Subject: Welding robot arm for our cells, 300 a year

We build arc welding cells and sell them to machine builders, who fit them into their own lines. We need a six-axis welding robot arm, without its controller, and would take 300 a year. To keep our cells competitive we can pay about €8,000 per arm.

The arm carries 10 kg at the tool face. The load's centre may lie 80 mm beyond that face and 70 mm beside the last axis. Reach is 1468 mm from the first axis to the wrist centre. With full load, the swing, shoulder and elbow axes should each do at least 120°/s, the next two 130°/s and the last 280°/s. It must swing at least 150° to each side and repeat within ±0.1 mm.

The end of the arm, back to 300 mm behind the wrist, may be no more than 180 mm wide, because it works between fixtures. The arm may weigh 180 kg at most. We lift it in by crane.

These parts exist already:
- Floor plate: four M16 threads on a 264 mm square. The foot may be 370 mm wide.
- Torches: four M6 on a 40 mm circle, a 12 mm centre bore and a 5 H7 pin hole on the same circle.
- Wire feeder: it rides on the arm on four M8 at 104 by 108 mm, and needs twelve control wires.
- Our cabinet: 220 V, 3132 W of drive power, with the amplifiers and stop circuit. One power and one signal cable come from it, each with a size 10B plug.

The cells are full of spatter and grinding dust, which must stay out of the arm's drives. If the power fails, the arm must hold still, and it must know its position after a year unplugged. A fitter should be able to change any motor with the arm still bolted down.

The designer's answer:

## What 10 kg at 1.5 m asks of six axes

I size for a load centre 90 mm beyond the flange and 80 mm beside J6, a little over the brief. Stretched level, the load pulls on J2 with 98 N × 1.50 m = 147 N m. Estimated link weights bring that to about 410 N m. J1 lifts no weight and only has to turn an estimated 67 kg m² of inertia. Its peak torque reaches full speed in 67 × 3.3 / 1000 = 0.22 s.

| Axis | Must hold, N m | Motor, total ratio | Rated / peak, N m | Speed, °/s |
|---|---|---|---|---|
| J1 | inertia only | 850 W, 81 | 345 / 1000 | 190 |
| J2 | about 410 | 1300 W, 121 | 600 / 1500 | 140 |
| J3 | about 150 | 600 W, 126 | 190 / 570 | 140 |
| J4 | 23 | 200 W, 80 | 34 / 98 | 220 |
| J5 | 23 | 100 W, 160 | 24 / 54 | 150 |
| J6 | 8 | 100 W, 80 | 16 / 43 | 320 |

J5's motor could give 34 N m; its reducer's rating sets the 24.

The links are 200 mm forward to the shoulder, 620 to the elbow, then 138 up and 653 along. Stretched, that is 200 + 620 + √(138² + 653.15²) = 1488 mm.

## Where the drives and links lie

| Choice | Taken | Alternative | Why it loses |
|---|---|---|---|
| Weight on J2 | motor and reducer alone | spring balancer | 410 of 600 N m is used, so it buys nothing |
| J3 drive | on the elbow | at the shoulder, with a parallel link | motor and reducer on the elbow cost J2 only 8.2 kg × 9.81 × 0.62 = 50 N m; the link adds a rod and joints |
| J6 motor | in the fork, with belt and mitre gears | on the wrist | it is 95 mm long on a body 84 across, and its leads would flex through J5's 260° |
| Upper arm | cored casting | milled from solid | the block is 792 × 202 × 98 mm, 42 kg, for a link of about 17 kg with its drive parts |
| Cables at J1 | chain round the pedestal | hollow J1 drive | the motor would move off the axis and need another gear stage |

The price decides the last two rows. It also makes J1 and J2 share a reducer size and motor frame, and J5 and J6 share one motor.

## Big joints that carry themselves

J1 to J3 use cycloidal reducers whose own main bearings carry the links, so the upper arm needs only one side. It hangs on J2 by eight M10. Their friction holds 8 × 41 kN × 0.15 × 48 mm = 2360 N m against a peak of 1500. A pilot centres each joint, and a dowel in a radial slot only clocks it, so the two cannot fight.

J4 is a hollow strain wave unit, driven by a belt from a motor beside the axis. Its bearing allows 258 N m of tilt. I estimate 102 at rest and 243 with J1 and J2 at full speed; their limits with full load, given below, cut that to at most 102 + 141 × (120/140)² = 206. All three big axes together would exceed it, so the controller now holds them to two thirds, which gives 173. In the neck, a tube of 86 by 74, even 243 N m makes only 243 / 28.2 cm³ = 8.6 MPa, of about 60 that A356-T6 bears in fatigue.

## A wrist 160 mm wide

Both wrist motors lie across the fork, one behind the other. Each has its belt under a cover on its own side. J5's gear sits in the near cheek, and the wrist turns on a 50 × 65 thin bearing there and on a 6805 in the far cheek. J6's drive enters along the J5 axis, turns the corner through a mitre pair and ends in a strain wave gear in the nose. A crossed roller bearing carries the flange. Turning J5 also turns J6 by an eightieth, which the controller takes off.

## Stopping a swing of 340°

One pin under the turret meets one lug in the base at 171° each way. Peak torque loads it with 1000 N m / 0.128 m = 7.8 kN. In a full-speed crash the pin should bend and be replaced, and the lug survive; the lug's stress at the load that bends the pin has still to be worked out. J2 and J3 run onto polyurethane buffers.

## Pieces and processes at 300 a year

| Pieces | Material | Process |
|---|---|---|
| Base, turret | ductile iron | sand cast, milled |
| Hood, upper arm, elbow housing and cover, fork and covers, wrist body | A356 | sand cast, machined |
| Neck | A356 | sand cast, turned |
| Sheet covers, hatch, belt guard | DC01 | laser cut |
| Connector plate, motor plates | S235 | laser cut, tapped |
| Shafts, trunnion, J5 housing, forearm hub, output hub, clamp disc, cup rings | C45 | turned; running seats ground |
| J5 cap, J6 housing and cap, bearing seat, cartridge, spacers, driven pulleys of J4 and J5 | 6061-T6 | turned; pulley grooves milled |
| J4 motor mount | 6061-T6 | milled |
| Tool flange | 42CrMo4 | turned |
| Stop pin | S355 | turned |
| Guide tube | acetal | turned |
| Gaskets | NBR | laser cut |
| Battery board | FR4 | etched, assembled |

Iron suits the base and the turret, which J2 never lifts. Beyond the shoulder it would weigh 2.6 times as much as A356. Sand casting needs only patterns and core boxes, which 300 a year can bear. It asks for 1.2° of draft, 3 mm of stock on machined faces and openings that hold the cores. Flat covers need no tools.

Motors with brakes and encoders, reducers, bearings, belts, four of the six belt pulleys, mitre gears, seals, conduit and connectors are bought.

## Getting cables past four joints

Two trunks lie in a circular chain in the base, which rolls at R 45.5. They rise into the hood, and two risers pass J2 and J3 in loops of conduit. Four leads of 4.5 mm run through J4's guide tube, bore 23, to the wrist motors. No cable crosses J5 or J6. The feeder pad tops the elbow, 44 mm ahead of J3 and 197 above it, so with the forearm level its load barely turns that joint. A junction box beside it offers the twelve wires.

## Building and servicing it

The turret gets its hood, J1 drive and trunks, then the base is joined to it from below. J2's drive and the upper arm follow. The elbow is built aside and hung on, then come hub, neck, fork and wrist. Most covers close last, and the axes are set at their zero marks.

J1 to J3's motors pull straight out. J4's leaves through the elbow's rear window, and the wrist's come out under the fork covers. The arm must be propped first, because each brake leaves with its motor.

## Check against the brief

- **Load:** met, with its centre at 90 and 80 mm. J5 has little to spare, 23 of 24 N m rated, but its reducer allows 39 on average.
- **Reach:** met, 1488 mm.
- **Speeds:** met for each axis alone. Missed by J2 and J3 when all three big axes run together with full load: 93°/s each, while J1 still does 127. At 120°/s for all three J4 would hold: its tilt grows roughly as J1's speed times that of the other two, so it would reach about 173 × 120/127 × 120/93 = 211 N m of the 258 allowed. J5 would not. With the arm stretched level and J2 and J3 turning the same way, the wrist pulls outward with 2.09² × (1.488 + 0.62 + 4 × 0.667) = 21 m/s². J5 then needs 23 × √(21² + 9.81²) / 9.81 = 54 N m, which is all of its peak and leaves nothing to speed up or brake. At two thirds it needs 44, so the limit stays there. A stronger J5 reducer that fits the near cheek has still to be worked out, and the model doesn't have it. J1 and J2 alone, both at full speed, would pull with 3.32² × 1.488 + 2.44² × (0.62 + 0.667) = 24 m/s² and ask 61 N m of J5, more than its peak. So when any two of the three run with full load, the controller holds J1 to 150°/s and J2 and J3 to 120, which asks 44 at most and meets the brief.
- **Swing:** met, ±170°.
- **Repeatability:** to be tested.
- **Width at the wrist:** met, 160 mm.
- **Weight:** met, 161 kg.
- **Crane:** met with J2 at −30° and J3 at 80°, which puts the centre of mass between the three eyes, each rated for 230 kg. Use a spreader.
- **Foot:** met, 330 mm wide, holes on 264. The connector box overhangs it, to 222 mm behind J1.
- **Torch, feeder pad, wires and plugs:** met, with four M6 and the 5 H7 hole on 40, bore 12, four M8 at 104 × 108, twelve wires and two 10B sockets. The feeder's weight is still to be agreed with the buyer; each kilogram adds about 9.81 × 0.7 = 7 N m to J2's 410.
- **Drive power:** met on average, by a cap. The six motors' ratings add up to 3150 W, 18 more than the cabinet gives, so the controller caps their average at 3132 W. That takes 18 / 3150 = 0.6% off them when all run at their ratings at once. The voltage is met. Short peaks must pass, since J1 alone gives 1000 N m × 3.3 rad/s = 3.3 kW as it reaches full speed; whether the cabinet can feed them is still open, and for the buyer to answer.
- **Holding without power:** every motor has a brake; to be tested.
- **Position unplugged:** met by calculation with a fresh cell, 8.5 Ah / 0.61 mA = 19 months. Nights and weekends drain it too, so a used one must be changed before a long stop.
- **Motor changes:** met.
- **Spatter and dust:** to be tested. All covers but the arm's have gaskets, and so do the connector plate and its hatch, since metal to metal they would let grinding dust through. The arm's cover closes metal to metal, over cables alone. The wrist has lip seals. 2 mm gaps run round the base's rim, the shoulder and the elbow, with one of 1 mm at the forearm hub, so the reducers behind them are bought with output seals that have a dust lip, which drags a little on each joint.
- **Price:** not costed, so the €8,000 isn't shown until castings, machining and bought parts are quoted. Sand castings, flat covers and shared drives serve it.

Trade-offs, of which the first and last stay open:
- The upper conduit loop bends to R 27 at J3 −135°, so the hose is a wearing part. Its maker must confirm that bend before release.
- Changing J4's belt means taking the forearm off.
- With J3 near +80° and the flange down, the controller must keep the flange off the shoulder. If it can't, J3's range must shrink, except for lifting by crane.

The speed limits and the power cap are settings in the buyer's controller, so they stand in the data that go out with each arm. The buyer has yet to confirm that it can apply them.

design.py (build123d, millimetres) builds the pieces and their assembly, and ends with product, the parts list, where each made piece names the folder of its shop programs. Its other words: bodies: what moves as one, the first standing still; joins: how the copies of a body hold; joints: a tree, each at 0 in the pose drawn; stops: copies that meet at the end of a range; couples: gears, screws, belts and cables; cables: drawn only; order: each copy with the way it comes from, and how far; show: about six seconds of the product at work; stands: false if it is held, hung or bolted down; mounted: what a wall, door or bench holds; part_of: the larger machine; yearly: how many are made in a year; spec: the ratings, loads, sizes and flows of such a product; drives: what moves each axis; tools: tool points with their payload; tolerances: datums, sizes and fits that matter, by piece. Part 1 of 5:

FILE: design.py
"""Six-axis arc welding arm, 10 kg payload, 1468 mm reach."""

import math
from functools import cache
from typing import NamedTuple

from build123d import *


# ---------------------------------------------------------------- kinds of feature
UP, DOWN, FRONT, REAR, FAR, NEAR = (0, 0, 1), (0, 0, -1), (1, 0, 0), (-1, 0, 0), (0, 1, 0), (0, -1, 0)
PITCH = {3: 0.5, 4: 0.7, 5: 0.8, 6: 1, 8: 1.25, 10: 1.5, 12: 1.75, 16: 2}
CLEAR = {3: 3.4, 4: 4.5, 5: 5.5, 6: 6.6, 8: 9, 10: 11, 16: 18}
DRILL_POINT = 140


class Bore(NamedTuple):
    """A round cut, depth into the face that looks along way; above clears the stock over that face."""
    at: tuple
    way: tuple
    d: float
    depth: float
    above: float = 0
    lead: float = 0  # lead-in chamfer of an H7 seat
    island: float = 0  # diameter left standing


class Pocket(NamedTuple):
    """An oblong cut w by h with corners r; without depth it is a faced flat."""
    at: tuple
    way: tuple
    w: float
    h: float
    r: float = 0
    depth: float = 0
    above: float = 0
    lead: float = 0  # lead-in chamfer of a dowel's slot


class Holes(NamedTuple):
    """Drilled holes. With a pitch they are tapped to depth; sink is a counterbore (diameter, depth)."""
    points: list
    way: tuple
    d: float
    depth: float
    pitch: float = 0
    drilled: float = 0  # depth of the tapping drill
    sink: tuple = ()
    above: float = 0
    reamed: bool = False
    point: float = DRILL_POINT


def on(way, level, spots=((0, 0),)):
    """Points on the face square to way: spots are (y, z), (x, z) or (x, y)."""
    axis = [abs(c) for c in way].index(1)
    return [(*spot[:axis], level, *spot[axis:]) for spot in spots]


def ring(count, pcd, start=None, centre=(0, 0)):
    angles = [math.radians((180 / count if start is None else start) + 360 * k / count) for k in range(count)]
    return [(centre[0] + pcd / 2 * math.cos(a), centre[1] + pcd / 2 * math.sin(a)) for a in angles]


def corners(w, h, centre=(0, 0)):
    return [(centre[0] + i * w / 2, centre[1] + j * h / 2) for i, j in ((-1, -1), (1, -1), (1, 1), (-1, 1))]


def tapped(points, way, m, depth, drilled=0, pitch=0, **more):
    pitch = pitch or PITCH[m]
    return Holes(points, way, m, depth, pitch, drilled or depth + 3 * pitch, **more)


def notch(spot, outward, floor, height, width=8, run=8):
    """The seat of a screw in a cover's sloping rim, open toward the edge."""
    at = (spot[0] + outward[0] * run / 2, -height, spot[1] + outward[1] * run / 2)
    return Pocket(at, NEAR, width + run * abs(outward[0]), width + run * abs(outward[1]), width / 2, height - floor)


def mark(at, way, length, lying=False):
    """Half of a joint's zero mark: a groove for the mastering key, along the face's second axis or, lying, its first."""
    return Pocket(at, way, *(MARK_W, length)[::-1 if lying else 1], MARK_W / 2, MARK_W, 1)


def sealed_bore(at, way, d, depth):
    """The rebate for an O-ring, which the mating flange squeezes, and under it the H7 bore for that flange's pilot."""
    return Bore(at, way, d + 2 * REBATE_W, REBATE_DEPTH), Bore(shifted(at, way, -REBATE_DEPTH), way, d, depth - REBATE_DEPTH, lead=LEAD / 2)


def dowel_slot(at, way, d, lead, lying=False):
    """A radial slot for a dowel beside a pilot, along the face's second axis or, lying, its first. The pilot centres the piece, and the flanks only clock it."""
    return Pocket(at, way, *(d + SLIP, d + 2 * DOWEL_FLOAT)[::-1 if lying else 1], (d + SLIP) / 2, DOWEL_SLOT_DEPTH, lead=lead)


def shifted(point, way, by):
    return tuple(p + by * w for p, w in zip(point, way))


# ---------------------------------------------------------------- axes
SHOULDER_X, SHOULDER_Z = 200, 457
ARM_L, ELBOW_Z, FOREARM_L, FLANGE_L = 620, 138, 653.15, 121.5
POSE = {"J1": -5, "J2": -28, "J3": -8, "J4": 3, "J5": -3, "J6": 0}  # from arm upright, forearm level, flange down
RANGE = {"J1": (-170, 170), "J2": (-100, 140), "J3": (-135, 80), "J4": (-180, 180), "J5": (-220, 40), "J6": (-350, 350)}
STOCK, DRAFT, PRINT = 3, 1.2, 25  # castings: machining stock, draft, length of core prints
MARK_W = 4  # at each joint's zero two grooves line up and take a key; that fixes the motor's turn, and its encoder gives the rest
SLIP, LEAD = 0.04, 0.8  # a pilot is so much under its H7 seat, which has this chamfer
DOWEL_FLOAT, DOWEL_SLOT_DEPTH = 1, 9  # a dowel beside a pilot has so much room to each end of its slot
THIN_CORD, REBATE_W, REBATE_DEPTH = 1.5, 2, 1.2  # O-rings round the pilots of motors and wrist, squeezed by a fifth


# ---------------------------------------------------------------- bought drives
class Cycloid(NamedTuple):
    """Cycloidal reducer: z = 0 is the seat of its flange, +z the output side."""
    od: float
    flange: float
    pcd: float
    m: int
    pilot: float
    back: float
    out: float
    face: float
    out_pcd: float
    out_m: int
    dowel: float
    stack: float  # from the seat back to the motor's face
    hub: float  # input gear's hub


class Servo(NamedTuple):
    """AC servo motor with brake and absolute encoder: z = 0 is its face, +z the shaft, +x its plugs."""
    w: float
    corner: float
    pcd: float
    m: int
    pilot: float
    pilot_l: float
    shaft: float
    shaft_l: float
    flange: float
    stator: float
    brake: float
    cap: float
    cap_l: float


class Clamp(NamedTuple):
    """Twin cable clamp: it stands on z = 0, its cables run along y, and its M5 screws stand between them."""
    w: float
    length: float
    h: float
    pitch: float
    cables: tuple
    screws: tuple


RV60 = Cycloid(183, 20, 168, 8, 150, 24, 45, 126, 96, 10, 8, 44, 34)
RV25 = Cycloid(133, 16, 122, 5, 110, 22, 39, 92, 66, 8, 6, 42, 30)
CASE_SCREWS, CARRIER_SCREWS, SPIGOT = 12, 8, 3
J1_MOTOR = Servo(130, 170, 145, 8, 110, 5, 22, 55, 12, 75, 36, 100, 56)
J2_MOTOR = J1_MOTOR._replace(stator=90, cap=90, cap_l=48)
J3_MOTOR = Servo(100, 132, 115, 6, 95, 5, 19, 45, 10, 82, 33, 70, 36)
J4_MOTOR = Servo(60, 80, 70, 4, 50, 3, 11, 30, 7, 58, 32, 58, 20)
WRIST_MOTOR = Servo(40, 54, 46, 4, 30, 2.5, 8, 25, 5, 52, 26, 36, 17)
KEY_W, KEY_L, KEY_Z, KEYSEAT = 6, 25, 28, 3.5  # DIN 6885 A 6 x 6
CORD, GROOVE_W, GROOVE_DEPTH = 2, 2.7, 1.6  # O-rings, squeezed by a fifth
FACE_RING = 30  # bore of the O-ring in each carrier's face
WASHERS = {5: (5.3, 10, 1), 6: (6.4, 12, 1.6), 8: (8.4, 16, 1.6), 10: (10.5, 20, 2)}  # ISO 7089
PLUG_M, PLUG_PITCH, PLUG_L, PLUG_COLLAR = 10, 1, 8, 14  # grease plugs, DIN 908 M10 x 1
SOCKET_M, SOCKET_L, MOTOR_PLUG_D, MOTOR_PLUG_L, MOTOR_PLUG_TAIL = 23, 14, 28, 42, 26
SLIM_PLUG = (10, 7)  # of the small motors: it passes the guide tube
MOTOR_RIBS, MOTOR_GROOVE = 5, (5, 2)  # along each flat of the big motors
# J4 is a hollow strain wave unit, size 25, whose bearing allows 258 N m of tilt. With the full load it carries 102 at rest, and at most 243 with J1 and J2 both at full speed.
# When J1, J2 and J3 all run with that load, the controller holds them to two thirds of their speeds, which gives 173.
# When two of them do, it holds J1 to 150 and J2 and J3 to 120 degrees a second, or J5 would need more than its peak.
HOLLOW_OD, HOLLOW_FT, HOLLOW_PCD, HOLLOW_N, HOLLOW_BODY, HOLLOW_DEPTH = 115, 9, 102, 12, 90, 27.5
HOLLOW_OUT, HOLLOW_FACE, HOLLOW_OUT_PCD, HOLLOW_OUT_N, HOLLOW_STEP = 21, 76, 57, 12, 1
HOLLOW_BORE, HOLLOW_SHAFT, HOLLOW_IN, HOLLOW_IN_D, HOLLOW_IN_PCD, HOLLOW_IN_N = 29, 35, 33.5, 42, 35.5, 6
# J5 and J6 are strain wave cup component sets, size 17: z = 0 is the circular spline's seat, and the cup hangs below it.
SPLINE_D, SPLINE_W, SPLINE_BORE, SPLINE_PCD, SPLINE_N, CUP_HOLE = 60, 6.5, 43.3, 54, 12, 3.5
CUP_D, CUP_WALL, CUP_DEPTH, CUP_BOSS, CUP_BOSS_T, CUP_BORE, CUP_PCD, CUP_N = 42.9, 0.8, 21.4, 27.2, 3.6, 11, 19, 6
GENERATOR_D, GENERATOR_HUB, GENERATOR_L, GENERATOR_SCREW_Z = 41, 18.8, 11.1, 8.8
GENERATOR_WASHER, FRICTION_SHIM = (4.3, 12, 1), (CUP_BORE + 0.2, 27, 1)  # ISO 7093 M4; diamond coated, so that a cup's six screws carry 100 N m
ROLLER, ROLLER_PITCH, ROLLER_D = (30, 55, 10), 42.1, 3.8  # J6's crossed roller bearing, for 176 N m of tilt
BELT_PITCH, BELT_W, BELT_BACK, BELT_LAND = 3, 9, 0.8, 0.38  # HTD 3M
BELT_TOOTH = ((0.35, 1.15), (0.88, 0.55), (1.1, 0))
PULLEY_TEETH, J4_TEETH, J5_TEETH, GROOVE_D, GROOVE_DEEP = 30, 48, 40, 2, 1.3
PULLEY_HUB, PULLEY_FLANGE, PULLEY_RIM, PULLEY_FACE, MILLED_FACE = 20, 32, 1.2, 10.3, 9.9
FLAT, SET_SCREW_L, MITRE_SCREW_Z = 0.5, 5, 19.2  # flats for set screws
GEAR_END, DOWEL_IN, CLIP_AXIS = 73, 12, 22.6
MITRE_TEETH, MITRE_MODULE, MITRE_FACE, MITRE_HUB, MITRE_BACK = 20, 1.25, 5.5, 18, 22.5
# The wrist turns on an open thin section bearing, in the grease of J5's cup
JOURNAL_BEARING_D = 50  # bore
JOURNAL_BEARING_OD = 65  # outer diameter
JOURNAL_BEARING_B = 7  # width
JOURNAL_BEARING_PITCH = 57.5  # balls' circle
JOURNAL_BEARING_BALL = 3.75  # ball diameter, about
JOURNAL_BEARING_N = 28  # balls, about
JOURNAL_BEARING_LIP = 59.75  # outer ring's inner diameter at the top; wider where angular contact leaves the shoulder off
B688, B6805, B6810 = (8, 16, 5), (25, 37, 7), (JOURNAL_BEARING_D, JOURNAL_BEARING_OD, JOURNAL_BEARING_B)
J5_SEAL, WRIST_SEAL, J6_SEAL = (28, 37, 4), (60, 70, 7), (40, 50, 4)
CLIP_GRIP, CLIP_RIB = 0.5, (1, 1.5)  # a clip is so much narrower than the conduit, and its rib lies in a corrugation: height, width
CONDUIT_D, FITTING_M, FITTING_PITCH, FITTING_D, FITTING_L, FITTING_BORE, FITTING_THREAD = 34.5, 32, 1.5, 38, 20, 26, 8
FITTING_BEND, FITTING_R, FITTING_NECK, FITTING_GRIP = 45, 20, 2, 16  # the angled fitting at the elbow
RISERS = ((11, 5), (9, -6))  # power and signal for J3 to J6: diameter, and place across the conduit
TRUNKS, TRUNK_R = ((14, -8), (13, 8.5)), 109  # power and signal rise side by side, inside the stop lug: diameter and place; their radius
TRUNK_CLAMP, RISER_CLAMP = Clamp(42, 26, 20, 22, [d for d, _ in TRUNKS], (-6.5, 6.5)), Clamp(36, 20, 16, 20, [d for d, _ in RISERS], (0,))
# A P-clip holds the wrist's leads
P_CLIP_D = 10  # diameter of the cable, pipe or hose that it holds
P_CLIP_W = 12  # width of the steel band
P_CLIP_T = 0.8  # thickness of the band
P_CLIP_LINER = 1.5  # thickness of the rubber under the band
P_CLIP_BEND = 1.5  # inner radius of the upper leg's bend
P_CLIP_HOLE = 5.3  # screw hole
P_CLIP_HX = 13.0  # from the bundle's axis to the screw
P_CLIP_END = 19.0  # from the bundle's axis to the legs' end
P_CLIP_RUN = 5.34  # straight rubber on the lower leg
P_CLIP_ARC = 285  # how far the rubber goes round the loop
P_CLIP_WIDE = 14.4  # width over the rubber
P_CLIP_AXIS, P_CLIP_LEGS = P_CLIP_D / 2 + P_CLIP_LINER + P_CLIP_T, 2 * P_CLIP_T + 0.2
BUFFER = (24, 38, 16)  # polyurethane ring on the head of an M16 stop screw
TRIM_WALL, TRIM_DEPTH = 1, 3.5  # rubber on both ends of the arm's cover
SHEET, GASKET, GASKET_GAP = 2, 1, 0.85

# ---------------------------------------------------------------- base
FOOT, FOOT_ROUND, FOOT_CORNER, FOOT_H, ANCHOR_PITCH = 310, 330, 23, 20, 264
DRUM_D, DRUM_BORE, BASE_H, BASE_PARTING = 308, 286, 164, 8
BOX_X, BOX_W, BOX_H, BOX_WALL, BOX_END = -222, 232, 142, 9, 12
BOX_WINDOW, BOX_MID = (176, 88), 75
RELIEF_D, RELIEF_W, RELIEF_H = 235, 122, 5
J1_MOTOR_Z = 194
J1_SEAT = J1_MOTOR_Z - RV60.stack
J1_FACE = J1_SEAT - RV60.out
PEDESTAL_D, PEDESTAL_BORE, PEDESTAL_T = 150, 124, 20
# J1's stop pin meets this lug at 171 each way. It bears the drive's peak torque; in a crash at full speed and reach (370 J) it bends over, and is changed through the connector box.
J1_STOP_AT, STOP_R, STOP_LUG, STOP_SHELF = 171, 128, (121, 20, 160), (110, 135, 145)  # the lug's inner radius, width and top; its shelf's width, underside and top
BASE_SOLE = Pocket((0, 0, 0), DOWN, FOOT_ROUND + 10, FOOT_ROUND + 10, above=STOCK + 1)
BASE_RIM = Bore((0, 0, BASE_H), UP, DRUM_D + 4, 0, above=STOCK + 5)
PEDESTAL_TOP = Bore((0, 0, J1_FACE + SPIGOT), UP, PEDESTAL_D + 10, 0, above=STOCK + 1)
PEDESTAL_SEAT = Bore(PEDESTAL_TOP.at, UP, RV60.face, SPIGOT, lead=LEAD)
BASE_BACK = Pocket((BOX_X + GASKET_GAP, 0, BOX_MID), REAR, BOX_W + 10, BOX_H + 6, above=STOCK + 5)  # the connector plate's gasket lies on it
ANCHOR_HOLES = Holes(on(UP, FOOT_H, corners(ANCHOR_PITCH, ANCHOR_PITCH)), UP, CLEAR[16], FOOT_H + 2, sink=(26, 1), above=3)
FOOT_PINS = Holes(on(DOWN, 0, corners(206, 284)), DOWN, 8, FOOT_H + 1, reamed=True)
DRAIN_HOLES = Holes(on(DOWN, RELIEF_H, ring(4, PEDESTAL_D + 28)), DOWN, 8, FOOT_H - RELIEF_H + 2)
PEDESTAL_HOLES = Holes(on(DOWN, J1_FACE - PEDESTAL_T - 2, ring(CARRIER_SCREWS, RV60.out_pcd)), DOWN, CLEAR[10], PEDESTAL_T + 6, sink=(18, 2))
PORT_BOSS, PORT_Z = (PEDESTAL_D / 2 + 3, 22), J1_FACE - 11  # J1's grease goes in behind the connector plate
PEDESTAL_PORT = tapped([(-PORT_BOSS[0], 0, PORT_Z)], REAR, PLUG_M, 12, PORT_BOSS[0] + 1, PLUG_PITCH)
PEDESTAL_WELL = Holes([(0, 0, J1_FACE)], UP, 14, 14)
PEDESTAL_DOWEL = dowel_slot((RV60.out_pcd / 2, 0, J1_FACE), UP, RV60.dowel, 1, True)
BASE_MARK = mark((0, DRUM_D / 2, BASE_H), UP, 14)
LOOP_R, FLOOR_TURN, HANGER_TURN, HANGER = 114, 285, 325, (5.3, 8, 35)  # J1's chain ends at a clamp on the floor and at one that hangs on two sleeves under the turret
FLOOR_SPOTS, HANGER_SPOTS = ([ring(1, 2 * y, turn + 90, ring(1, 2 * LOOP_R, turn)[0])[0] for y in TRUNK_CLAMP.screws] for turn in (FLOOR_TURN, HANGER_TURN))
CLAMP_TAPS = tapped(on(DOWN, RELIEF_H, FLOOR_SPOTS), DOWN, 5, FOOT_H - RELIEF_H + 2, FOOT_H - RELIEF_H + 4)
EARTH_TAP = tapped(on(DOWN, RELIEF_H, ring(1, 200, 190)), DOWN, 4, FOOT_H - RELIEF_H + 2, FOOT_H - RELIEF_H + 4)
PLATE_T, PLATE_W, PLATE_H = 5, 214, 120
PLATE_TAPS = tapped(on(REAR, BASE_BACK.at[0], [(y, BOX_MID + z) for y in (-96, 0, 96) for z in (-52, 52)]), REAR, 5, BOX_END + 2, BOX_END + 3)
SOCKET_Y, SOCKET_FLANGE, SOCKET_CUT, SOCKET_PITCH = (-62, -10), (43, 93), (35, 66), (32, 83)  # size 10B housings
BOARD_Y, BOARD, BOARD_PITCH, BOARD_T, STANDOFF = 52, (62, 84), (52, 74), 1.6, 20
HATCH, HATCH_SPOTS = (76, 112), corners(56, 100, (BOARD_Y, BOX_MID))  # carries the battery board
EARTH, LUG_T, LUG_L, BOARD_HEADER = (sum(SOCKET_Y) / 2, BOX_MID - 12), 1, 14, (-25, 0)
CELL, CELL_HOLES, CELL_HOLE_D = (12, 27.8), ((0, -11.9), (0, -43.7)), 3.8  # Bulgin BX0036 holder for a C cell

# ---------------------------------------------------------------- turret and hood
DISC_D, DISC_LOW, DISC_TOP, SEAT_RING = 350, BASE_H + 2, 197, 188
CHEEK = ((84, 180), (150, 180), (277, 388), (SHOULDER_X, SHOULDER_Z), (94, SHOULDER_Z))
CHEEK_NEAR, CHEEK_FAR, CHEEK_WALL = -42, 46, 13
CHEEK_ROOM = ((99, 240), (170, 240), (226, 332), (170, 336), (103, 378))
CORE_HOLE, CORE_HOLE_D = (145, 280), 50
SEAM_Y, SHOULDER_D, SHOULDER_FAR, SKIRT_D = -45, 220, 72, 192
SHOULDER_BLEND = 158  # the drum's far rim runs out into the cheek at this radius
J2_SEAT = -33
J2_MOTOR_Y = J2_SEAT + RV60.stack
ZERO_LUG = (40, 124)  # width, and reach from J2
J2_STOPS, STOP_BOSS, STOP_Y = ((115, 355), (200, 325)), 30, -50  # the arm meets their buffers less than 2 degrees past each end of its range
PIN_D, PIN_TIP, PIN_ROOT, PIN_TOP, PIN_GROOVE = 20, 148, 190, 230, (18, 206, 218)  # J1's stop pin
HOOD_Z, HOOD_NEAR, HOOD_FAR, HOOD_WALL, HOOD_FLOOR = 192, -176, -76, 7, 14
HOOD = ((-93, HOOD_Z), (160, HOOD_Z), (160, 270), (114, 316), (-22, 316), (-93, 252))
HOOD_FEET = ((-60, -102), (100, -102), (60, -150), (-45, -150))
HOOD_SPOTS = ((-86, 200), (153, 200), (108, 308), (-19, 308))
HARNESS, HARNESS_D, PORT_R = (0, -114), 38, 74
EYE, EYE_M, EYE_L, EYE_COLLAR, EYE_RING, EYE_H = (46, -98), 10, 17, 25, (25, 45), 45  # DIN 580 M10; this one stands low, 12 clear of the arm with J2 right back
# It is lifted by three padded slings from a spreader, with J2 at -30 and J3 at 80, when its centre of mass lies amid the three eyes.
DISC_EYE, DRUM_EYE, EYE_LUG = (0, 125, HOOD_Z), (120, -16, 553), (34, 50)  # the other two
J2_AXIS = (SHOULDER_X, SHOULDER_Z)
DISC_UNDER = Bore((0, 0, DISC_LOW), DOWN, DISC_D + 6, 0, above=STOCK + 5, island=SEAT_RING + 2)
J1_SEAT_FACE = Bore((0, 0, J1_SEAT), DOWN, SEAT_RING + 8, 0, above=STOCK + 6)
J1_BORE = Bore(J1_SEAT_FACE.at, DOWN, RV60.pilot, RV60.back + 1, lead=LEAD)
J1_PAD = Pocket((-3, 0, J1_MOTOR_Z), UP, 160, 154, 52, above=STOCK + 1)  # the motor and the grease plug stand on it
J1_REBATE, J1_PILOT = sealed_bore((0, 0, J1_MOTOR_Z), UP, J1_MOTOR.pilot, RV60.stack - RV60.back)
HOOD_SEAT = Pocket((0, (HOOD_NEAR + HOOD_FAR) / 2, HOOD_Z), UP, DISC_D, HOOD_FAR - HOOD_NEAR + 4, above=STOCK + 2)
HARNESS_WAY = Bore((*HARNESS, DISC_LOW), DOWN, HARNESS_D, DISC_TOP - DISC_LOW, above=DISC_LOW - J1_SEAT)
DISC_COVER, DISC_COVER_AT = (56, 100), (-120, 0, DISC_TOP - SHEET)  # the oval cover behind J1's motor, over the chain
DISC_SPOTS = corners(33, 77, DISC_COVER_AT[:2])
DISC_SEAT = Pocket(shifted(DISC_COVER_AT, DOWN, GASKET_GAP), UP, DISC_COVER[0] + 2, DISC_COVER[1] + 2, DISC_COVER[0] / 2 + 1, above=GASKET_GAP + SHEET + 0.5)
DISC_WINDOW = Pocket((*DISC_COVER_AT[:2], DISC_LOW), DOWN, DISC_COVER[0] - 20, DISC_COVER[1] - 20, DISC_COVER[0] / 2 - 10, DISC_TOP - DISC_LOW + 1)
DISC_TAPS = tapped(on(UP, DISC_SEAT.at[2], DISC_SPOTS), UP, 4, 9.5)
HANGER_TAPS = tapped(on(DOWN, DISC_LOW, HANGER_SPOTS), DOWN, 5, 12)
J1_CASE_TAPS = tapped(on(DOWN, J1_SEAT, ring(CASE_SCREWS, RV60.pcd)), DOWN, RV60.m, 17)
J1_MOTOR_TAPS = tapped(on(UP, J1_MOTOR_Z, ring(4, J1_MOTOR.pcd)), UP, J1_MOTOR.m, 12.5, 15)
J1_PORT = tapped([(-PORT_R, 0, J1_MOTOR_Z)], UP, PLUG_M, 11, 22, PLUG_PITCH, point=118)
HOOD_BOLT_HOLES = Holes(on(DOWN, DISC_LOW, HOOD_FEET), DOWN, CLEAR[8], HOOD_Z - DISC_LOW + 5, sink=(15, 9))
PIN_ROOM = Pocket((STOP_R, 0, DISC_LOW), DOWN, PIN_D + 2, 66, PIN_D / 2 + 1, PIN_ROOT - DISC_LOW)  # for the pin to bend in
PIN_SOCKET = Holes([(STOP_R, 0, PIN_ROOT)], DOWN, PIN_D, PIN_TOP - PIN_ROOT)
J1_STOP_TAP = tapped([(STOP_R, CHEEK_FAR, sum(PIN_GROOVE[1:]) / 2)], FAR, 10, 41, 45, sink=(18, 18), above=1)  # its screw ends in the pin's groove
J2_STOP_TAPS = tapped(on(NEAR, STOP_Y - 2, J2_STOPS), NEAR, 16, 28, 31, sink=(STOP_BOSS + 2, 2), above=1)
DISC_MARK, SHOULDER_MARK = mark((0, DISC_D / 2 - 12, DISC_LOW), DOWN, 32), mark((SHOULDER_X + SHOULDER_D / 2 - 5, SEAM_Y, SHOULDER_Z), NEAR, 20, True)
DISC_EYE_SEAT = Pocket((DISC_EYE[0], DISC_D / 2, DISC_EYE[2] + 9), FAR, 50, 18, 9, DISC_D / 2 - DISC_EYE[1] + 16)
DRUM_EYE_SEAT = Pocket((DRUM_EYE[0], SEAM_Y, DRUM_EYE[2] + 9), NEAR, 56, 18, 9, 54)
EYE_TAPS = [tapped([DISC_EYE], UP, EYE_M, HOOD_Z - DISC_LOW + 3, HOOD_Z - DISC_LOW + 6), tapped([DRUM_EYE], UP, EYE_M, EYE_L + 3, EYE_L + 6)]
SHOULDER_LIP = Bore(*on(NEAR, SEAM_Y, [J2_AXIS]), NEAR, SHOULDER_D + 8, 0, above=STOCK + 1)
J2_RECESS = Bore(SHOULDER_LIP.at, NEAR, RV60.od + 3, J2_SEAT - SEAM_Y)
J2_BORE = Bore(*on(NEAR, J2_SEAT, [J2_AXIS]), NEAR, RV60.pilot, RV60.back + 1, lead=LEAD)
J2_PAD = Bore(*on(FAR, J2_MOTOR_Y, [J2_AXIS]), FAR, J2_MOTOR.corner + 6, 0, above=STOCK + 3)
J2_REBATE, J2_PILOT = sealed_bore(J2_PAD.at, FAR, J2_MOTOR.pilot, RV60.stack - RV60.back)
J2_CASE_TAPS = tapped(on(NEAR, J2_SEAT, ring(CASE_SCREWS, RV60.pcd, centre=J2_AXIS)), NEAR, RV60.m, 17)
J2_MOTOR_TAPS = tapped(on(FAR, J2_MOTOR_Y, ring(4, J2_MOTOR.pcd, centre=J2_AXIS)), FAR, J2_MOTOR.m, 12.5, 15)
J2_PORT = tapped([(SHOULDER_X, J2_MOTOR_Y, SHOULDER_Z + PORT_R)], FAR, PLUG_M, 11, 22, PLUG_PITCH)
HOOD_RIM = Pocket((34, HOOD_NEAR, 254), NEAR, 270, 145, above=STOCK + 5)
HOOD_SOLE = Pocket((34, HOOD_SEAT.at[1], HOOD_Z), DOWN, 270, 114, above=2 * STOCK + 1)
HOOD_WAY = Bore((*HARNESS, HOOD_Z), DOWN, HARNESS_D, HOOD_FLOOR + 4)
HOOD_WINDOW = Pocket((-70, HOOD_FAR, 230), FAR, 20, 40, 10, HOOD_WALL + 2, above=1)  # leads of J1 and J2
LEADS = ((8, 234.5), (6, 243.5), (9, 216.5), (6, 225.8))  # power and encoder of J1, then of J2: diameter, and height in the window
GROMMET_GRIP, GROMMET_RIM = 0.4, 2
HOOD_FOOT_TAPS = tapped(on(DOWN, HOOD_Z, HOOD_FEET), DOWN, 8, HOOD_FLOOR + 3, HOOD_FLOOR + 6)
HOOD_COVER_TAPS = tapped(on(NEAR, HOOD_NEAR, HOOD_SPOTS), NEAR, 4, 9)
HOOD_EYE_TAP = tapped([(*EYE, HOOD[3][1])], UP, EYE_M, 26, 36, sink=(28, 5))
HOOD_GLAND = tapped([(136, -132, 294)], (math.sqrt(0.5), 0, math.sqrt(0.5)), FITTING_M, 14, 17, FITTING_PITCH, sink=(40, 1.5), above=1)

# ---------------------------------------------------------------- upper arm (origin on J2, z along it)
LOW_HUB, TOP_HUB, ARM_HALF, ARM_FLARE = 202, 141, (68, 42), 70
ARM_IN, ARM_WAIST, ARM_PARTING, ARM_OUT, ARM_EDGE = SEAM_Y - 2, -60, -68, -141, 8
WAIST_RAMPS = (104, 150, 490, 545)
LOW_HUB_Y, TOP_HUB_Y, LOW_RAMP, TOP_RAMP = -100, -84, (15, 105), (534, 592)
TROUGH_HALF, ARM_WALL = (46, 24), 8
ARM_ROOM, ARM_WINDOWS, ARM_WINDOW = (116, 518), (220, 430), (34, 80)
ARM_LID, ARM_LID_HALF, ARM_LID_Y, ARM_LID_T = (118, 526), (52, 35), ARM_OUT - 0.5, 1.5
ARM_SPOTS = [(side * x, z) for x, z in ((31, 128), (37, 308), (27, 516)) for side in (-1, 1)]
ARM_CLIPS, ARM_CLAMPS, ARM_TRIMS, ARM_EARTH = (160, 490), (274, 376), (76, 50), (-22, 345)
# J3's two buffers stand on the arm's inner face; the first meets the elbow's rear at -137, the second its lug at 81.
J3_STOP_R, J3_STOP_TURNS, J3_STOP_Y, J3_STOP_AT = 97, (186, 162), -44, 81
J3_STOPS = [ring(1, 2 * J3_STOP_R, 90 - turn, (0, ARM_L))[0] for turn in J3_STOP_TURNS]
J3_SEAT = -24
J2_FACE, J3_FACE = J2_SEAT - RV60.out, J3_SEAT - RV25.out
HUB_PLATE = 14
ARM_LAND = Pocket((0, ARM_LID_Y, sum(ARM_LID) / 2), NEAR, 2 * ARM_LID_HALF[0] + 10, ARM_LID[1] - ARM_LID[0] + 10, above=STOCK + 5)
LOW_CUP = Bore((0, ARM_IN, 0), FAR, RV60.od + 4, 16, above=1)
LOW_STEP = Bore((0, ARM_IN, 0), FAR, RV60.pilot + 4, ARM_IN - J2_FACE - SPIGOT)
LOW_SEAT = Bore((0, J2_FACE + SPIGOT, 0), FAR, RV60.face, SPIGOT, lead=LEAD)
TOP_STEP = Bore((0, ARM_IN, ARM_L), FAR, RV25.pilot + 4, ARM_IN - J3_FACE - SPIGOT, above=1)
TOP_SEAT = Bore((0, J3_FACE + SPIGOT, ARM_L), FAR, RV25.face, SPIGOT, lead=LEAD)
LOW_DISH = Bore((0, J2_FACE - HUB_PLATE, 0), NEAR, 124, 0, above=54)
TOP_DISH = Bore((0, J3_FACE - HUB_PLATE, ARM_L), NEAR, 86, 0, above=40)
LOW_HOLES = Holes(on(NEAR, J2_FACE - HUB_PLATE, ring(CARRIER_SCREWS, RV60.out_pcd)), NEAR, CLEAR[10], HUB_PLATE + 4)
TOP_HOLES = Holes(on(NEAR, J3_FACE - HUB_PLATE, ring(CARRIER_SCREWS, RV25.out_pcd, centre=(0, ARM_L))), NEAR, CLEAR[8], HUB_PLATE + 4)
HUB_PORTS = [tapped([dish.at], NEAR, PLUG_M, HUB_PLATE + 2, HUB_PLATE + 4, PLUG_PITCH) for dish in (LOW_DISH, TOP_DISH)]
LOW_DOWEL = dowel_slot((-RV60.out_pcd / 2, J2_FACE, 0), FAR, RV60.dowel, LEAD / 2, True)
TOP_DOWEL = dowel_slot((-RV25.out_pcd / 2, J3_FACE, ARM_L), FAR, RV25.dowel, LEAD / 2, True)
J3_STOP_TAPS = tapped(on(FAR, J3_STOP_Y + 2, J3_STOPS), FAR, 16, 26, 29, sink=(STOP_BOSS + 2, 2), above=1)
ARM_MARKS = [mark((LOW_HUB / 2, ARM_IN, 0), FAR, 12, True), mark((TOP_HUB / 2 - 1, ARM_IN, ARM_L), FAR, 14, True)]
ARM_EARTH_TAP = tapped(on(NEAR, LOW_HUB_Y, [ARM_EARTH]), NEAR, 4, ARM_WALL + 2, ARM_WALL + 4)
ARM_FIXTURE = Holes(on(NEAR, ARM_WAIST - ARM_WALL, [(0, z + dz) for z in ARM_WINDOWS for dz in (-25, 25)]), NEAR, CLEAR[6], ARM_WALL + 1, above=1)  # bolt it down to be machined, and drain it
ARM_LID_TAPS = tapped(on(NEAR, ARM_LID_Y, ARM_SPOTS), NEAR, 4, 9)
CLIP_TAPS, RISER_TAPS = (tapped(on(NEAR, LOW_HUB_Y, [(0, z) for z in levels]), NEAR, 5, ARM_WALL + 2, ARM_WALL + 4) for levels in (ARM_CLIPS, ARM_CLAMPS))

# ---------------------------------------------------------------- elbow (origin on J3, x along the forearm)
ELBOW_D, ELBOW_FAR, ELBOW_SKIRT = 148, 60, 136
ELBOW_REAR, ELBOW_FRONT, ELBOW_TOP, ELBOW_LOW, ELBOW_SLANT = -34, 116, 197, 82, 120
ELBOW_NEAR, ELBOW_SIDE, SIDE_Y, ELBOW_WALL = -42, 46, -136, 6
SIDE_BOX = ((ELBOW_REAR, ELBOW_SLANT - ELBOW_REAR), (ELBOW_SLANT - ELBOW_LOW, ELBOW_LOW), (ELBOW_FRONT, ELBOW_LOW), (ELBOW_FRONT, ELBOW_TOP), (ELBOW_REAR, ELBOW_TOP))
ELBOW_WEB = ((44, 20), (ELBOW_FRONT, 122))
SIDE_SPOTS, SIDE_COVER_H, SIDE_MIDDLE = ((-20, 151), (46, 90), (108, 90), (108, 189)), 14, (ELBOW_REAR + ELBOW_FRONT) / 2
J3_LUG_Z = round(J3_STOP_R * math.cos(math.radians(J3_STOP_TURNS[1] - J3_STOP_AT)) + BUFFER[1] / 2)
J3_LUG = ((56, J3_LUG_Z - STOCK), (108, J3_LUG_Z - STOCK), (108, J3_LUG_Z + 10), (80, 76), (56, 76))
BARREL_D, J4_SEAT, BARREL_LUG = 116, 149, ((137, 156), 18, (51, 67))  # the lug carries a zero mark: its ends, width and radii
J3_MOTOR_Y = J3_SEAT + RV25.stack
J4_AXIS, J4_CENTRES, J4_RISE = (0, ELBOW_Z), 53.3, 19  # J4's motor lies beside the axis, for a belt of 225
J4_MOTOR_AT = (79, -math.sqrt(J4_CENTRES ** 2 - J4_RISE ** 2), ELBOW_Z + J4_RISE)
BAY_Y, BAY_Z, BAY_WALL, REAR_WALL = -95, 117, 10, 12  # its rear end lies in a bay under the slope, behind the conduit
MOUNT_T, MOUNT_Y, MOUNT_LEG, MOUNT_LEG_Z = 6, -116, 14, 180
GUARD, GUARD_SPOTS = ((-100, 92), (-40, 92), (-40, 103), (35, 103), (35, 182), (-100, 182)), ((-90, 135), (-90, 174))  # between J4's belt and the leads
GUARD_WAY = 42  # the motor's pulley passes the guard off centre, into the slack belt
SHAFT_ROOM = (24, 112.5)  # a hollow in the front wall for the end of the motor's shaft: diameter, floor
P_CLIP_AT = (36, P_CLIP_AXIS, ELBOW_Z)  # holds the wrist's leads on the J4 axis, on a boss of the far wall
MOUNT_SPOTS = [(MOUNT_Y + MOUNT_LEG / 2, z) for z in (139, 170)]
PAD_SPOTS, PAD_BOSS = corners(104, 108, (44, -54)), 13
REAR_WINDOW, REAR_MID = (56, 74), 143
REAR_PLATE = ((BAY_Y + 1, BAY_Z + 2), (-40, BAY_Z + 2), (-40, 93), (40, 93), (40, ELBOW_TOP - 2), (BAY_Y + 1, ELBOW_TOP - 2))
REAR_SPOTS = ((-32, 101), (32, 101), (32, 187), (BAY_Y + 6, 187), (BAY_Y + 6, BAY_Z + 10))
REAR_GLANDS = ((12, REAR_MID + 5), (12, REAR_MID - 9))  # J3's two leads
USER_BOX, USER_AT = (38, 48, 88), (72, ELBOW_SIDE - 1.5, 140)
ELBOW_PAD = Pocket((SIDE_MIDDLE, (SIDE_Y + ELBOW_SIDE) / 2, ELBOW_TOP), UP, 166, 196, above=5 * STOCK)
SIDE_RIM = Pocket((SIDE_MIDDLE, SIDE_Y, 141), NEAR, 168, 134, above=STOCK + 1)
REAR_FACE = Pocket((ELBOW_REAR, ELBOW_PAD.at[1], 147), REAR, 196, 118, above=2 * STOCK + 1)
USER_FACE = Pocket(USER_AT, FAR, USER_BOX[0] + 2, USER_BOX[1] + 26, 8, above=2.5)
ELBOW_LIP = Bore((0, SEAM_Y, 0), NEAR, ELBOW_D + 2, 0, above=STOCK + 1)
J3_RECESS = Bore(ELBOW_LIP.at, NEAR, RV25.od + 2, J3_SEAT - SEAM_Y)
J3_BORE = Bore((0, J3_SEAT, 0), NEAR, RV25.pilot, RV25.back + 1, lead=LEAD)
J3_PAD = Bore((0, J3_MOTOR_Y, 0), FAR, J3_MOTOR.corner + 2, 0, above=STOCK + 3)
J3_REBATE, J3_PILOT = sealed_bore(J3_PAD.at, FAR, J3_MOTOR.pilot, RV25.stack - RV25.back)
BARREL_FACE = Bore(*on(FRONT, J4_SEAT, [J4_AXIS]), FRONT, HOLLOW_OD + 4, 0, above=HOLLOW_FT + 1)
J4_BORE = Bore(BARREL_FACE.at, FRONT, HOLLOW_BODY, HOLLOW_DEPTH + 3, lead=LEAD)
J4_WINDOW = Pocket((ELBOW_REAR, J4_MOTOR_AT[1] + 2, J4_MOTOR_AT[2]), REAR, J4_MOTOR.w + 12, J4_MOTOR.w + 5, 7.5, REAR_WALL + 1)  # the motor goes in through it
MOUNT_X = ELBOW_FRONT - ELBOW_WALL
MOUNT_PAD = Pocket((MOUNT_X - 9, SIDE_Y, 153), NEAR, 18, 65, 5.5, MOUNT_Y + MOUNT_LEG + 4 - SIDE_Y)
MOUNT_SEATS = [Pocket((ELBOW_FRONT, *spot), FRONT, 15, 11, 5.5, above=2) for spot in MOUNT_SPOTS]
MOUNT_SLOTS = [Pocket((ELBOW_FRONT, *spot), FRONT, 9.5, CLEAR[5], CLEAR[5] / 2, ELBOW_WALL + 1) for spot in MOUNT_SPOTS]
J3_CASE_TAPS = tapped(on(NEAR, J3_SEAT, ring(CASE_SCREWS, RV25.pcd)), NEAR, RV25.m, 11)
J3_MOTOR_TAPS = tapped(on(FAR, J3_MOTOR_Y, ring(4, J3_MOTOR.pcd)), FAR, J3_MOTOR.m, 12, 14.5)
J3_PORT = tapped([(-ELBOW_D / 2, 8, 0)], REAR, PLUG_M, 14, 30, PLUG_PITCH, sink=(16, 2), above=1)
J4_CASE_TAPS = tapped(on(FRONT, J4_SEAT, ring(HOLLOW_N, HOLLOW_PCD, centre=J4_AXIS)), FRONT, 4, 12.5)
P_CLIP_TAP = tapped([shifted(P_CLIP_AT, DOWN, P_CLIP_HX)], NEAR, 5, 12)
PAD_TAPS = tapped(on(UP, ELBOW_TOP, PAD_SPOTS), UP, 8, PAD_BOSS + 3, PAD_BOSS + 5.5)
SIDE_TAPS = tapped(on(NEAR, SIDE_Y, SIDE_SPOTS), NEAR, 4, 11)
REAR_TAPS = tapped(on(REAR, ELBOW_REAR, REAR_SPOTS), REAR, 4, 7.5, 9)
USER_TAPS = tapped(on(FAR, USER_AT[1], [(USER_AT[0], USER_AT[2] + z) for z in (-30, 30)]), FAR, 4, 9)
USER_WAY = Holes([USER_AT], FAR, 12, 12)
ELBOW_GLAND = tapped([(24, -115, ELBOW_SLANT - 24)], (-math.sqrt(0.5), 0, -math.sqrt(0.5)), FITTING_M, 10, 13, FITTING_PITCH, sink=(40, 0.5), above=2)
GLAND_SWIVEL = 55  # its angled fitting is turned outward, so that the conduit swings clear of the trough's walls
J3_LUG_FACE = Pocket((97, ELBOW_NEAR, J3_LUG_Z - 7), NEAR, 42, 14, 7, 20)
ELBOW_MARK, BARREL_MARK = mark((ELBOW_D / 2 - 3, SEAM_Y, 0), NEAR, 14, True), mark((BARREL_LUG[0][1], 0, ELBOW_Z + BARREL_D / 2 + 5), FRONT, 16)
BOX_DRAIN = tapped([(103, -62, ELBOW_LOW - 1.7)], DOWN, 5, ELBOW_WALL + 4, ELBOW_WALL + 6)
MOUNT_BORE = Bore((J4_MOTOR_AT[0], *J4_MOTOR_AT[1:]), REAR, J4_MOTOR.pilot, MOUNT_T + 1, lead=0.5)
MOUNT_MOTOR_TAPS = tapped(on(REAR, J4_MOTOR_AT[0], ring(4, J4_MOTOR.pcd, centre=J4_MOTOR_AT[1:])), REAR, J4_MOTOR.m, MOUNT_T + 1.5, MOUNT_T + 3)
MOUNT_LEG_TAPS = tapped(on(FRONT, MOUNT_X, MOUNT_SPOTS), FRONT, 5, 12)
GUARD_TAPS = tapped(on(REAR, J4_MOTOR_AT[0], GUARD_SPOTS), REAR, 4, MOUNT_T + 1.5, MOUNT_T + 3)
SIDE_COVER_SOLE = Pocket((SIDE_MIDDLE, 0, 141), FAR, 168, 134, above=STOCK + 4)
SIDE_COVER_NOTCHES = [notch(spot, way, 7, SIDE_COVER_H) for spot, way in zip(SIDE_SPOTS, ((-1, 0), (0, -1), (1, -1), (1, 1)))]
SIDE_COVER_HOLES = Holes(on(NEAR, -7, SIDE_SPOTS), NEAR, CLEAR[4], 7.5)

# ---------------------------------------------------------------- J4 pulley, hub, guide tube and neck (z along the forearm)
J4_BELT_X, J4_PULLEY_L, J4_PULLEY_CUP, J4_PULLEY_HUB = 99.5, 24, 3, 48
HUB_D, HUB_T, HUB_FACE = 120, 13, 6  # z = 0 on the reducer's output face
HUB_WEB, HUB_PILOT, HUB_SKIRT_BORE = HUB_FACE + SPIGOT, 0.8, 113  # the pilot reaches past the chamfer of the reducer's output
HUB_SKIRT = HOLLOW_OUT - HOLLOW_FT - 1  # it hides the reducer's screws, and runs 1 clear of its flange
TUBE_D, TUBE_BORE, TUBE_L, TUBE_COLLAR, TUBE_FLANGE, TUBE_PCD = HOLLOW_BORE - 2, 23, 100, 31, (48, 3), 40
NECK_D, NECK_BORE, NECK_RIB, NECK_RIB_W, NECK_FLANGE, NECK_PCD = 86, 74, 96, 22, 12, 106
NECK_PILOT, NECK_WEB, NECK_WAY, NECK_SPIGOT, NECK_FRONT_PCD, NECK_COLLAR = 77, 16, 32, 40, 52, 94
FORK_REAR = -338
NECK_X = J4_SEAT + HOLLOW_OUT + HUB_FACE - FOREARM_L
NECK_L = FORK_REAR - NECK_X
NECK_DOWEL, NECK_RELIEF = 5, 6

WRIST_LEAD_D, SPREAD = 4.5, 2.6  # four leads, each so far off the J4 axis both ways
J4_PULLEY_HOLES = Holes(on(DOWN, 0, ring(HOLLOW_IN_N, HOLLOW_IN_PCD)), DOWN, CLEAR[3], J4_PULLEY_L - J4_PULLEY_CUP + 0.5)
HUB_HOLES = Holes(on(UP, HUB_WEB, ring(HOLLOW_OUT_N, HOLLOW_OUT_PCD)), UP, CLEAR[4], HUB_WEB + 0.5)
HUB_TAPS = tapped(on(UP, HUB_FACE, ring(8, NECK_PCD)), UP, 6, HUB_T + 2, HUB_T + 3)
TUBE_TAPS = tapped(on(UP, HUB_WEB, ring(2, TUBE_PCD, 0)), UP, 3, HUB_WEB + 1, HUB_WEB + 2)
TUBE_HOLES = Holes(on(UP, HUB_WEB + TUBE_FLANGE[1], ring(2, TUBE_PCD, 0)), UP, CLEAR[3], TUBE_FLANGE[1] + 0.5)
HUB_DOWEL = dowel_slot((0, -NECK_PCD / 2, HUB_FACE), UP, NECK_DOWEL, LEAD / 2)
NECK_HOLES = Holes(on(DOWN, 0, ring(8, NECK_PCD)), DOWN, CLEAR[6], NECK_FLANGE + 1)
NECK_FRONT_TAPS = tapped(on(UP, NECK_L, ring(6, NECK_FRONT_PCD, 0)), UP, 6, NECK_WEB + 3, NECK_WEB + 5)
HUB_MARK = mark((0, HUB_D / 2 + 2, HUB_FACE), UP, 8)._replace(depth=HUB_FACE + HUB_SKIRT + 0.5)
NECK_DOWELS = [Holes([(0, -NECK_PCD / 2, 0)], DOWN, NECK_DOWEL, 7.5, reamed=True), Holes([(0, -NECK_FRONT_PCD / 2, NECK_L)], UP, NECK_DOWEL, 7, reamed=True)]

# ---------------------------------------------------------------- fork and wrist (origin at the wrist centre)
FORK_R, FORK_L, FORK_HALF, FORK_WIDTH = 49, 284, 57.5, 160
SLOT_X, SLOT_HALF, FORK_WALL = -117, 43, 7
BELT_ROOM_R, BELT_FLOOR, COVER_SCREW_R = 40, 50, 44.5
FORK_WEB, DRIVER_WAY = 16, 66  # the neck's screws are driven from the slot, through a plugged way in its back
CHEEK_D, CHEEK_FLANGE, CHEEK_FT, CHEEK_PCD, CHEEK_SCREWS = 66, 79, 9.5, 73, (12, 6)  # J5's housing in the near cheek and the bearing seat in the far one
J5_MOTOR_X, J6_MOTOR_X, MOTOR_WINDOW = -165, -240, (-276, -137, 50)
MOTOR_PLATE, MOTOR_PLATE_SPOTS = (54, 74, 5), ((-16, 31), (16, 31), (0, -31))
PULLEY_Y, PULLEY_HUB_L, PULLEY_SCREW_Z = 55, 7.5, 5.2
BELT_Y = PULLEY_Y + PULLEY_HUB_L + PULLEY_RIM + PULLEY_FACE / 2
COVER_H, COVER_CROWN, COVER_LIP, COVER_WALL, COVER_ROOM_R = FORK_WIDTH / 2 - FORK_HALF - GASKET_GAP, 21, 5, 3.8, 37.5
COVER_SPOTS = [(COVER_SCREW_R, 0), (-FORK_L - COVER_SCREW_R, 0), *((-FORK_L / 2 + x, side * COVER_SCREW_R) for x in (-100, 0, 100) for side in (-1, 1))]
SIDES = ((NEAR, -1), (FAR, 1))
FORK_SIDES = [Pocket((-FORK_L / 2, s * FORK_HALF, 0), way, FORK_L + 2 * FORK_R + 16, 2 * FORK_R + 2, above=STOCK + 6) for way, s in SIDES]
BELT_ROOMS = [Pocket((-FORK_L / 2, s * FORK_HALF, 0), way, FORK_L + 2 * BELT_ROOM_R, 2 * BELT_ROOM_R, BELT_ROOM_R, FORK_HALF - BELT_FLOOR) for way, s in SIDES]
CHEEK_BORES = [Bore((0, s * BELT_FLOOR, 0), way, CHEEK_D, BELT_FLOOR - SLOT_HALF + 0.5, lead=0.5) for way, s in SIDES]
CHEEK_TAPS = [tapped(on(way, s * BELT_FLOOR, ring(count, CHEEK_PCD)), way, 3, 8, 9) for (way, s), count in zip(SIDES, CHEEK_SCREWS)]
COVER_TAPS = [tapped(on(way, s * FORK_HALF, COVER_SPOTS), way, 4, 9) for way, s in SIDES]
MOTOR_PLATE_TAPS = [tapped(on(way, s * BELT_FLOOR, [(x + u, -s * v) for u, v in MOTOR_PLATE_SPOTS]), way, 4, 9.5, 11) for (way, s), x in zip(SIDES, (J5_MOTOR_X, J6_MOTOR_X))]
FORK_END = Bore((FORK_REAR, 0, 0), REAR, NECK_RIB + 6, 0, above=STOCK + 2)
FORK_PILOT = Bore(FORK_END.at, REAR, NECK_SPIGOT, FORK_WEB + STOCK + 1, lead=LEAD)
FORK_SEAT = Bore((FORK_REAR + FORK_WEB, 0, 0), FRONT, DRIVER_WAY, 0, above=13)
FORK_END_HOLES = Holes(on(REAR, FORK_REAR, ring(6, NECK_FRONT_PCD, 0)), REAR, CLEAR[6], FORK_WEB + 1)
FORK_MARK = mark((0, FORK_HALF, FORK_R + 1), FAR, 8)._replace(depth=FORK_HALF - SLOT_HALF)
FORK_DOWEL = dowel_slot((FORK_REAR, 0, -NECK_FRONT_PCD / 2), REAR, NECK_DOWEL, LEAD / 2)
COVER_SOLE = Pocket((-FORK_L / 2, 0, 0), FAR, FORK_L + 2 * FORK_R + 4, 2 * FORK_R + 4, above=STOCK + 4)
COVER_RELIEF = Pocket((J6_MOTOR_X / 2, 0, 0), FAR, 44 - J6_MOTOR_X, 44, 22, COVER_H - 2.5)  # over pulleys, belts and shafts
COVER_RECESS = Bore((0, 0, 0), FAR, CHEEK_FLANGE + 2, 6)  # over the cheek's screws
COVER_NOTCHES = [notch(spot, (math.copysign(1, spot[0]), 0) if not spot[1] else (0, math.copysign(1, spot[1])), 6, COVER_H) for spot in COVER_SPOTS]
COVER_HOLES = Holes(on(NEAR, -6, COVER_SPOTS), NEAR, CLEAR[4], 6.5)
WRIST_D, WRIST_HALF, NOSE_D, WRIST_ROOM = 84, SLOT_HALF - 3, 79, 42
FLANGE_D, FLANGE_T, FLANGE_CUP, FLANGE_BORE, FLANGE_PCD = 52, 19, 6, 12, 27
CUP_ROOM, CUP_RING = 45, (27, 3, 10)  # round a cup; the ring under its screws: diameter, thickness, and length of the spigot that centres it
QUILL_START, QUILL_LIP = 23.5, 14  # along a bevel shaft from the wrist centre; the bore of the lip before its bearings
CROSS_BEARINGS, CROSS_ENDS, TRUNNION_END = (25.5, 46), (11, 75), 54
NOSE_BEARINGS = (CROSS_BEARINGS[0], 36.5)
RING_D, RING_T, RING_W, RING_SLOT = 16.6, 1, 1.75, 1.1  # snap ring SB 16
SHAFT_COLLAR, SHAFT_SLIP, BEARING_FIT, END_GAP = 10, 0.02, 0.008, 0.3  # seats ground to m5, for bearings with C3 play; a shaft ends short of its end screw's washer
SPACER = (13.6, 15.9)  # between the outer rings
GEAR_RING = (B688[0] + 0.05, SHAFT_COLLAR, CROSS_BEARINGS[0] - MITRE_BACK)  # sets the distance of a mitre gear or wave generator and takes its thrust
PULLEY_RING = (*GEAR_RING[:2], 1)
# J5, outward from the wrist centre on the near side. The cup is screwed to the wrist's web, which turns on a journal of J5's housing
J5_SEAT, WRIST_WEB, CAP_JOINT, CAP_PILOT, CAP_NOSE = 46.5, 9, 53.5, 63, 26
JOURNAL_FIT = 0.03  # the seat of its bearing's outer ring is bored to N7
JOURNAL = J5_SEAT - CUP_DEPTH
J5_FACE, CAP_FLOOR, CAP_TOP = JOURNAL - FRICTION_SHIM[2], J5_SEAT + SPLINE_W + 3.5, BELT_FLOOR + CHEEK_FT
J5_COLLAR = J5_SEAT + GENERATOR_L
J5_BEARINGS = (J5_COLLAR + 1, J5_COLLAR + 1 + B688[2] + RING_SLOT)
CAP_END = J5_BEARINGS[1] + B688[2]
J5_PULLEY_Y, J5_PULLEY_WEB, J5_PULLEY_HUB = BELT_Y - MILLED_FACE / 2, 5.5, 34  # it is a cup over the cap's nose, so that the belt pulls on the bearings
J5_PULLEY_CUP = CAP_END + PULLEY_RING[2] - J5_PULLEY_Y
J5_PULLEY_L = J5_PULLEY_CUP + J5_PULLEY_WEB
J5_GROOVE_TURN = 180 / J5_TEETH  # its set screw goes in through the end of a tooth
J5_ENDS = (J5_SEAT + END_GAP, J5_PULLEY_Y + J5_PULLEY_L)
# On the far side
TRUNNION_D, TRUNNION_FLANGE, TRUNNION_PCD, TRUNNION_SHOULDER, SUPPORT_Y = 58, (34, 41.5), 51, 28, 46.5
SUPPORT_SHIM = (31, B6805[1] - 0.2, 0.5)  # chosen so that the wrist has no end play between its two bearings
SEAT_TOP, SEAT_NOSE, J5_SEAL_Y = 58, 41.6, SUPPORT_Y - J5_SEAL[2] - 0.3  # the lip seal runs on the trunnion's shoulder
# J6, down the nose. Its circular spline centres the housing on the nose, and the cap clamps the crossed roller bearing against the housing.
NOSE_END, J6_JOINT, J6_COLLAR, J6_CAP_D, NOSE_PCD, NOSE_SCREWS = 52.5, 68, 74.5, 63, 71, 8
CARTRIDGE_D, CARTRIDGE_FLANGE, CARTRIDGE_SPAN, CARTRIDGE_PCD = 28, 56, (38, 42), 49
J6_SEAT = NOSE_BEARINGS[1] + B688[2] + GEAR_RING[2] + GENERATOR_L
NOSE_ENDS = (CROSS_ENDS[0], J6_SEAT - END_GAP)
CLAMP_DISC, CLAMP_DISC_Z = (CUP_BORE + 0.2, 38, 3), J6_SEAT + CUP_DEPTH + FRICTION_SHIM[2]  # the cup's screws draw it against the inner ring
ROLLER_Z = CLAMP_DISC_Z + CLAMP_DISC[2]
J6_CAP_GAP, ROLLER_NIP = 0.2, 0.03  # the cap stands clear of the housing, and the hub's end is ground short of the inner ring as measured, so both rings are clamped
J6_CAP_SOLE, OUTPUT_END = J6_JOINT + J6_CAP_GAP, ROLLER_Z + ROLLER_NIP
DISC_DOWEL, DISC_DOWEL_SUNK, DISC_DOWEL_SPOTS = (4, 8), 0.2, ring(2, 22, 180 / CUP_N)  # they carry J6's torque from the disc to the hub, captive under the friction shim
DISC_DOWEL_POSITION = 0.015  # both sit tight in round holes, so each pair of holes is reamed in one set-up and held to this zone
J6_FACE = FLANGE_L - FLANGE_T
J6_END = J6_FACE - FLANGE_CUP - 1
WRIST_SIDES = [Bore((0, s * WRIST_HALF, 0), way, 2 * NOSE_END, 0, above=STOCK + 2) for way, s in SIDES]
SEAL_SEAT = Bore(WRIST_SIDES[0].at, NEAR, WRIST_SEAL[1], WRIST_SEAL[2], lead=0.5)
JOURNAL_SEAT = Bore((0, WRIST_SEAL[2] - WRIST_HALF, 0), NEAR, B6810[1] - JOURNAL_FIT, WRIST_HALF - WRIST_SEAL[2] - JOURNAL, lead=0.5)
J5_RECESS = Bore((0, -JOURNAL, 0), NEAR, B6810[1] - 4, FRICTION_SHIM[2])
J5_PILOT = Holes([(0, -J5_FACE, 0)], NEAR, CUP_BORE, WRIST_WEB + 2, reamed=True)
J5_TAPS = tapped(on(NEAR, -J5_FACE, ring(CUP_N, CUP_PCD, 0)), NEAR, 3, WRIST_WEB + 1, WRIST_WEB + 2.5)
TRUNNION_RECESS = Bore(WRIST_SIDES[1].at, FAR, TRUNNION_D + 1, WRIST_HALF - TRUNNION_FLANGE[0])
TRUNNION_REBATE, TRUNNION_BORE = sealed_bore((0, TRUNNION_FLANGE[0], 0), FAR, WRIST_ROOM, TRUNNION_FLANGE[0] + J5_FACE - WRIST_WEB)
NOSE_FACE = Bore((0, 0, -NOSE_END), DOWN, NOSE_D + 6, 0, above=STOCK + 6)
NOSE_REBATE, NOSE_BORE = sealed_bore(NOSE_FACE.at, DOWN, SPLINE_D, NOSE_END - CARTRIDGE_SPAN[0])
CARTRIDGE_BORE = Bore((0, 0, -CARTRIDGE_SPAN[0]), DOWN, CARTRIDGE_D, CARTRIDGE_SPAN[0] - 14, lead=0.5)
TRUNNION_TAPS = tapped(on(FAR, TRUNNION_FLANGE[0], ring(4, TRUNNION_PCD)), FAR, 3, 8)
CARTRIDGE_TAPS = tapped(on(DOWN, -CARTRIDGE_SPAN[0], ring(4, CARTRIDGE_PCD)), DOWN, 3, 7)
NOSE_TAPS = tapped(on(DOWN, -NOSE_END, ring(NOSE_SCREWS, NOSE_PCD)), DOWN, 4, 9.5)
WRIST_PORTS = [tapped([shifted((0, 0, 0), way, WRIST_D / 2)], way, PLUG_M, 13, 24, PLUG_PITCH, sink=(16, 2), above=1) for way in (UP, REAR)]  # grease for the mitre pair, in and out
WRIST_MARK, J6_MARK = mark((0, WRIST_HALF, WRIST_D / 2), FAR, 10), mark((-J6_CAP_D / 2, 0, J6_END), UP, 6, True)._replace(depth=3)
CARTRIDGE_HOLES = Holes(on(UP, CARTRIDGE_SPAN[1], ring(4, CARTRIDGE_PCD)), UP, CLEAR[3], CARTRIDGE_SPAN[1] - CARTRIDGE_SPAN[0] + 0.5)
TRUNNION_HOLES = Holes(on(UP, TRUNNION_FLANGE[1], ring(4, TRUNNION_PCD)), UP, CLEAR[3], 8.5)
CAP_HOLES, SEAT_HOLES = (Holes(on(UP, top, ring(count, CHEEK_PCD)), UP, CLEAR[3], top - joint + 0.3) for count, top, joint in zip(CHEEK_SCREWS, (CAP_TOP, SEAT_TOP), (CAP_JOINT, BELT_FLOOR)))
J5_HOUSING_HOLES = Holes(on(UP, CAP_JOINT, ring(CHEEK_SCREWS[0], CHEEK_PCD)), UP, CLEAR[3], CAP_JOINT - BELT_FLOOR + 0.3)
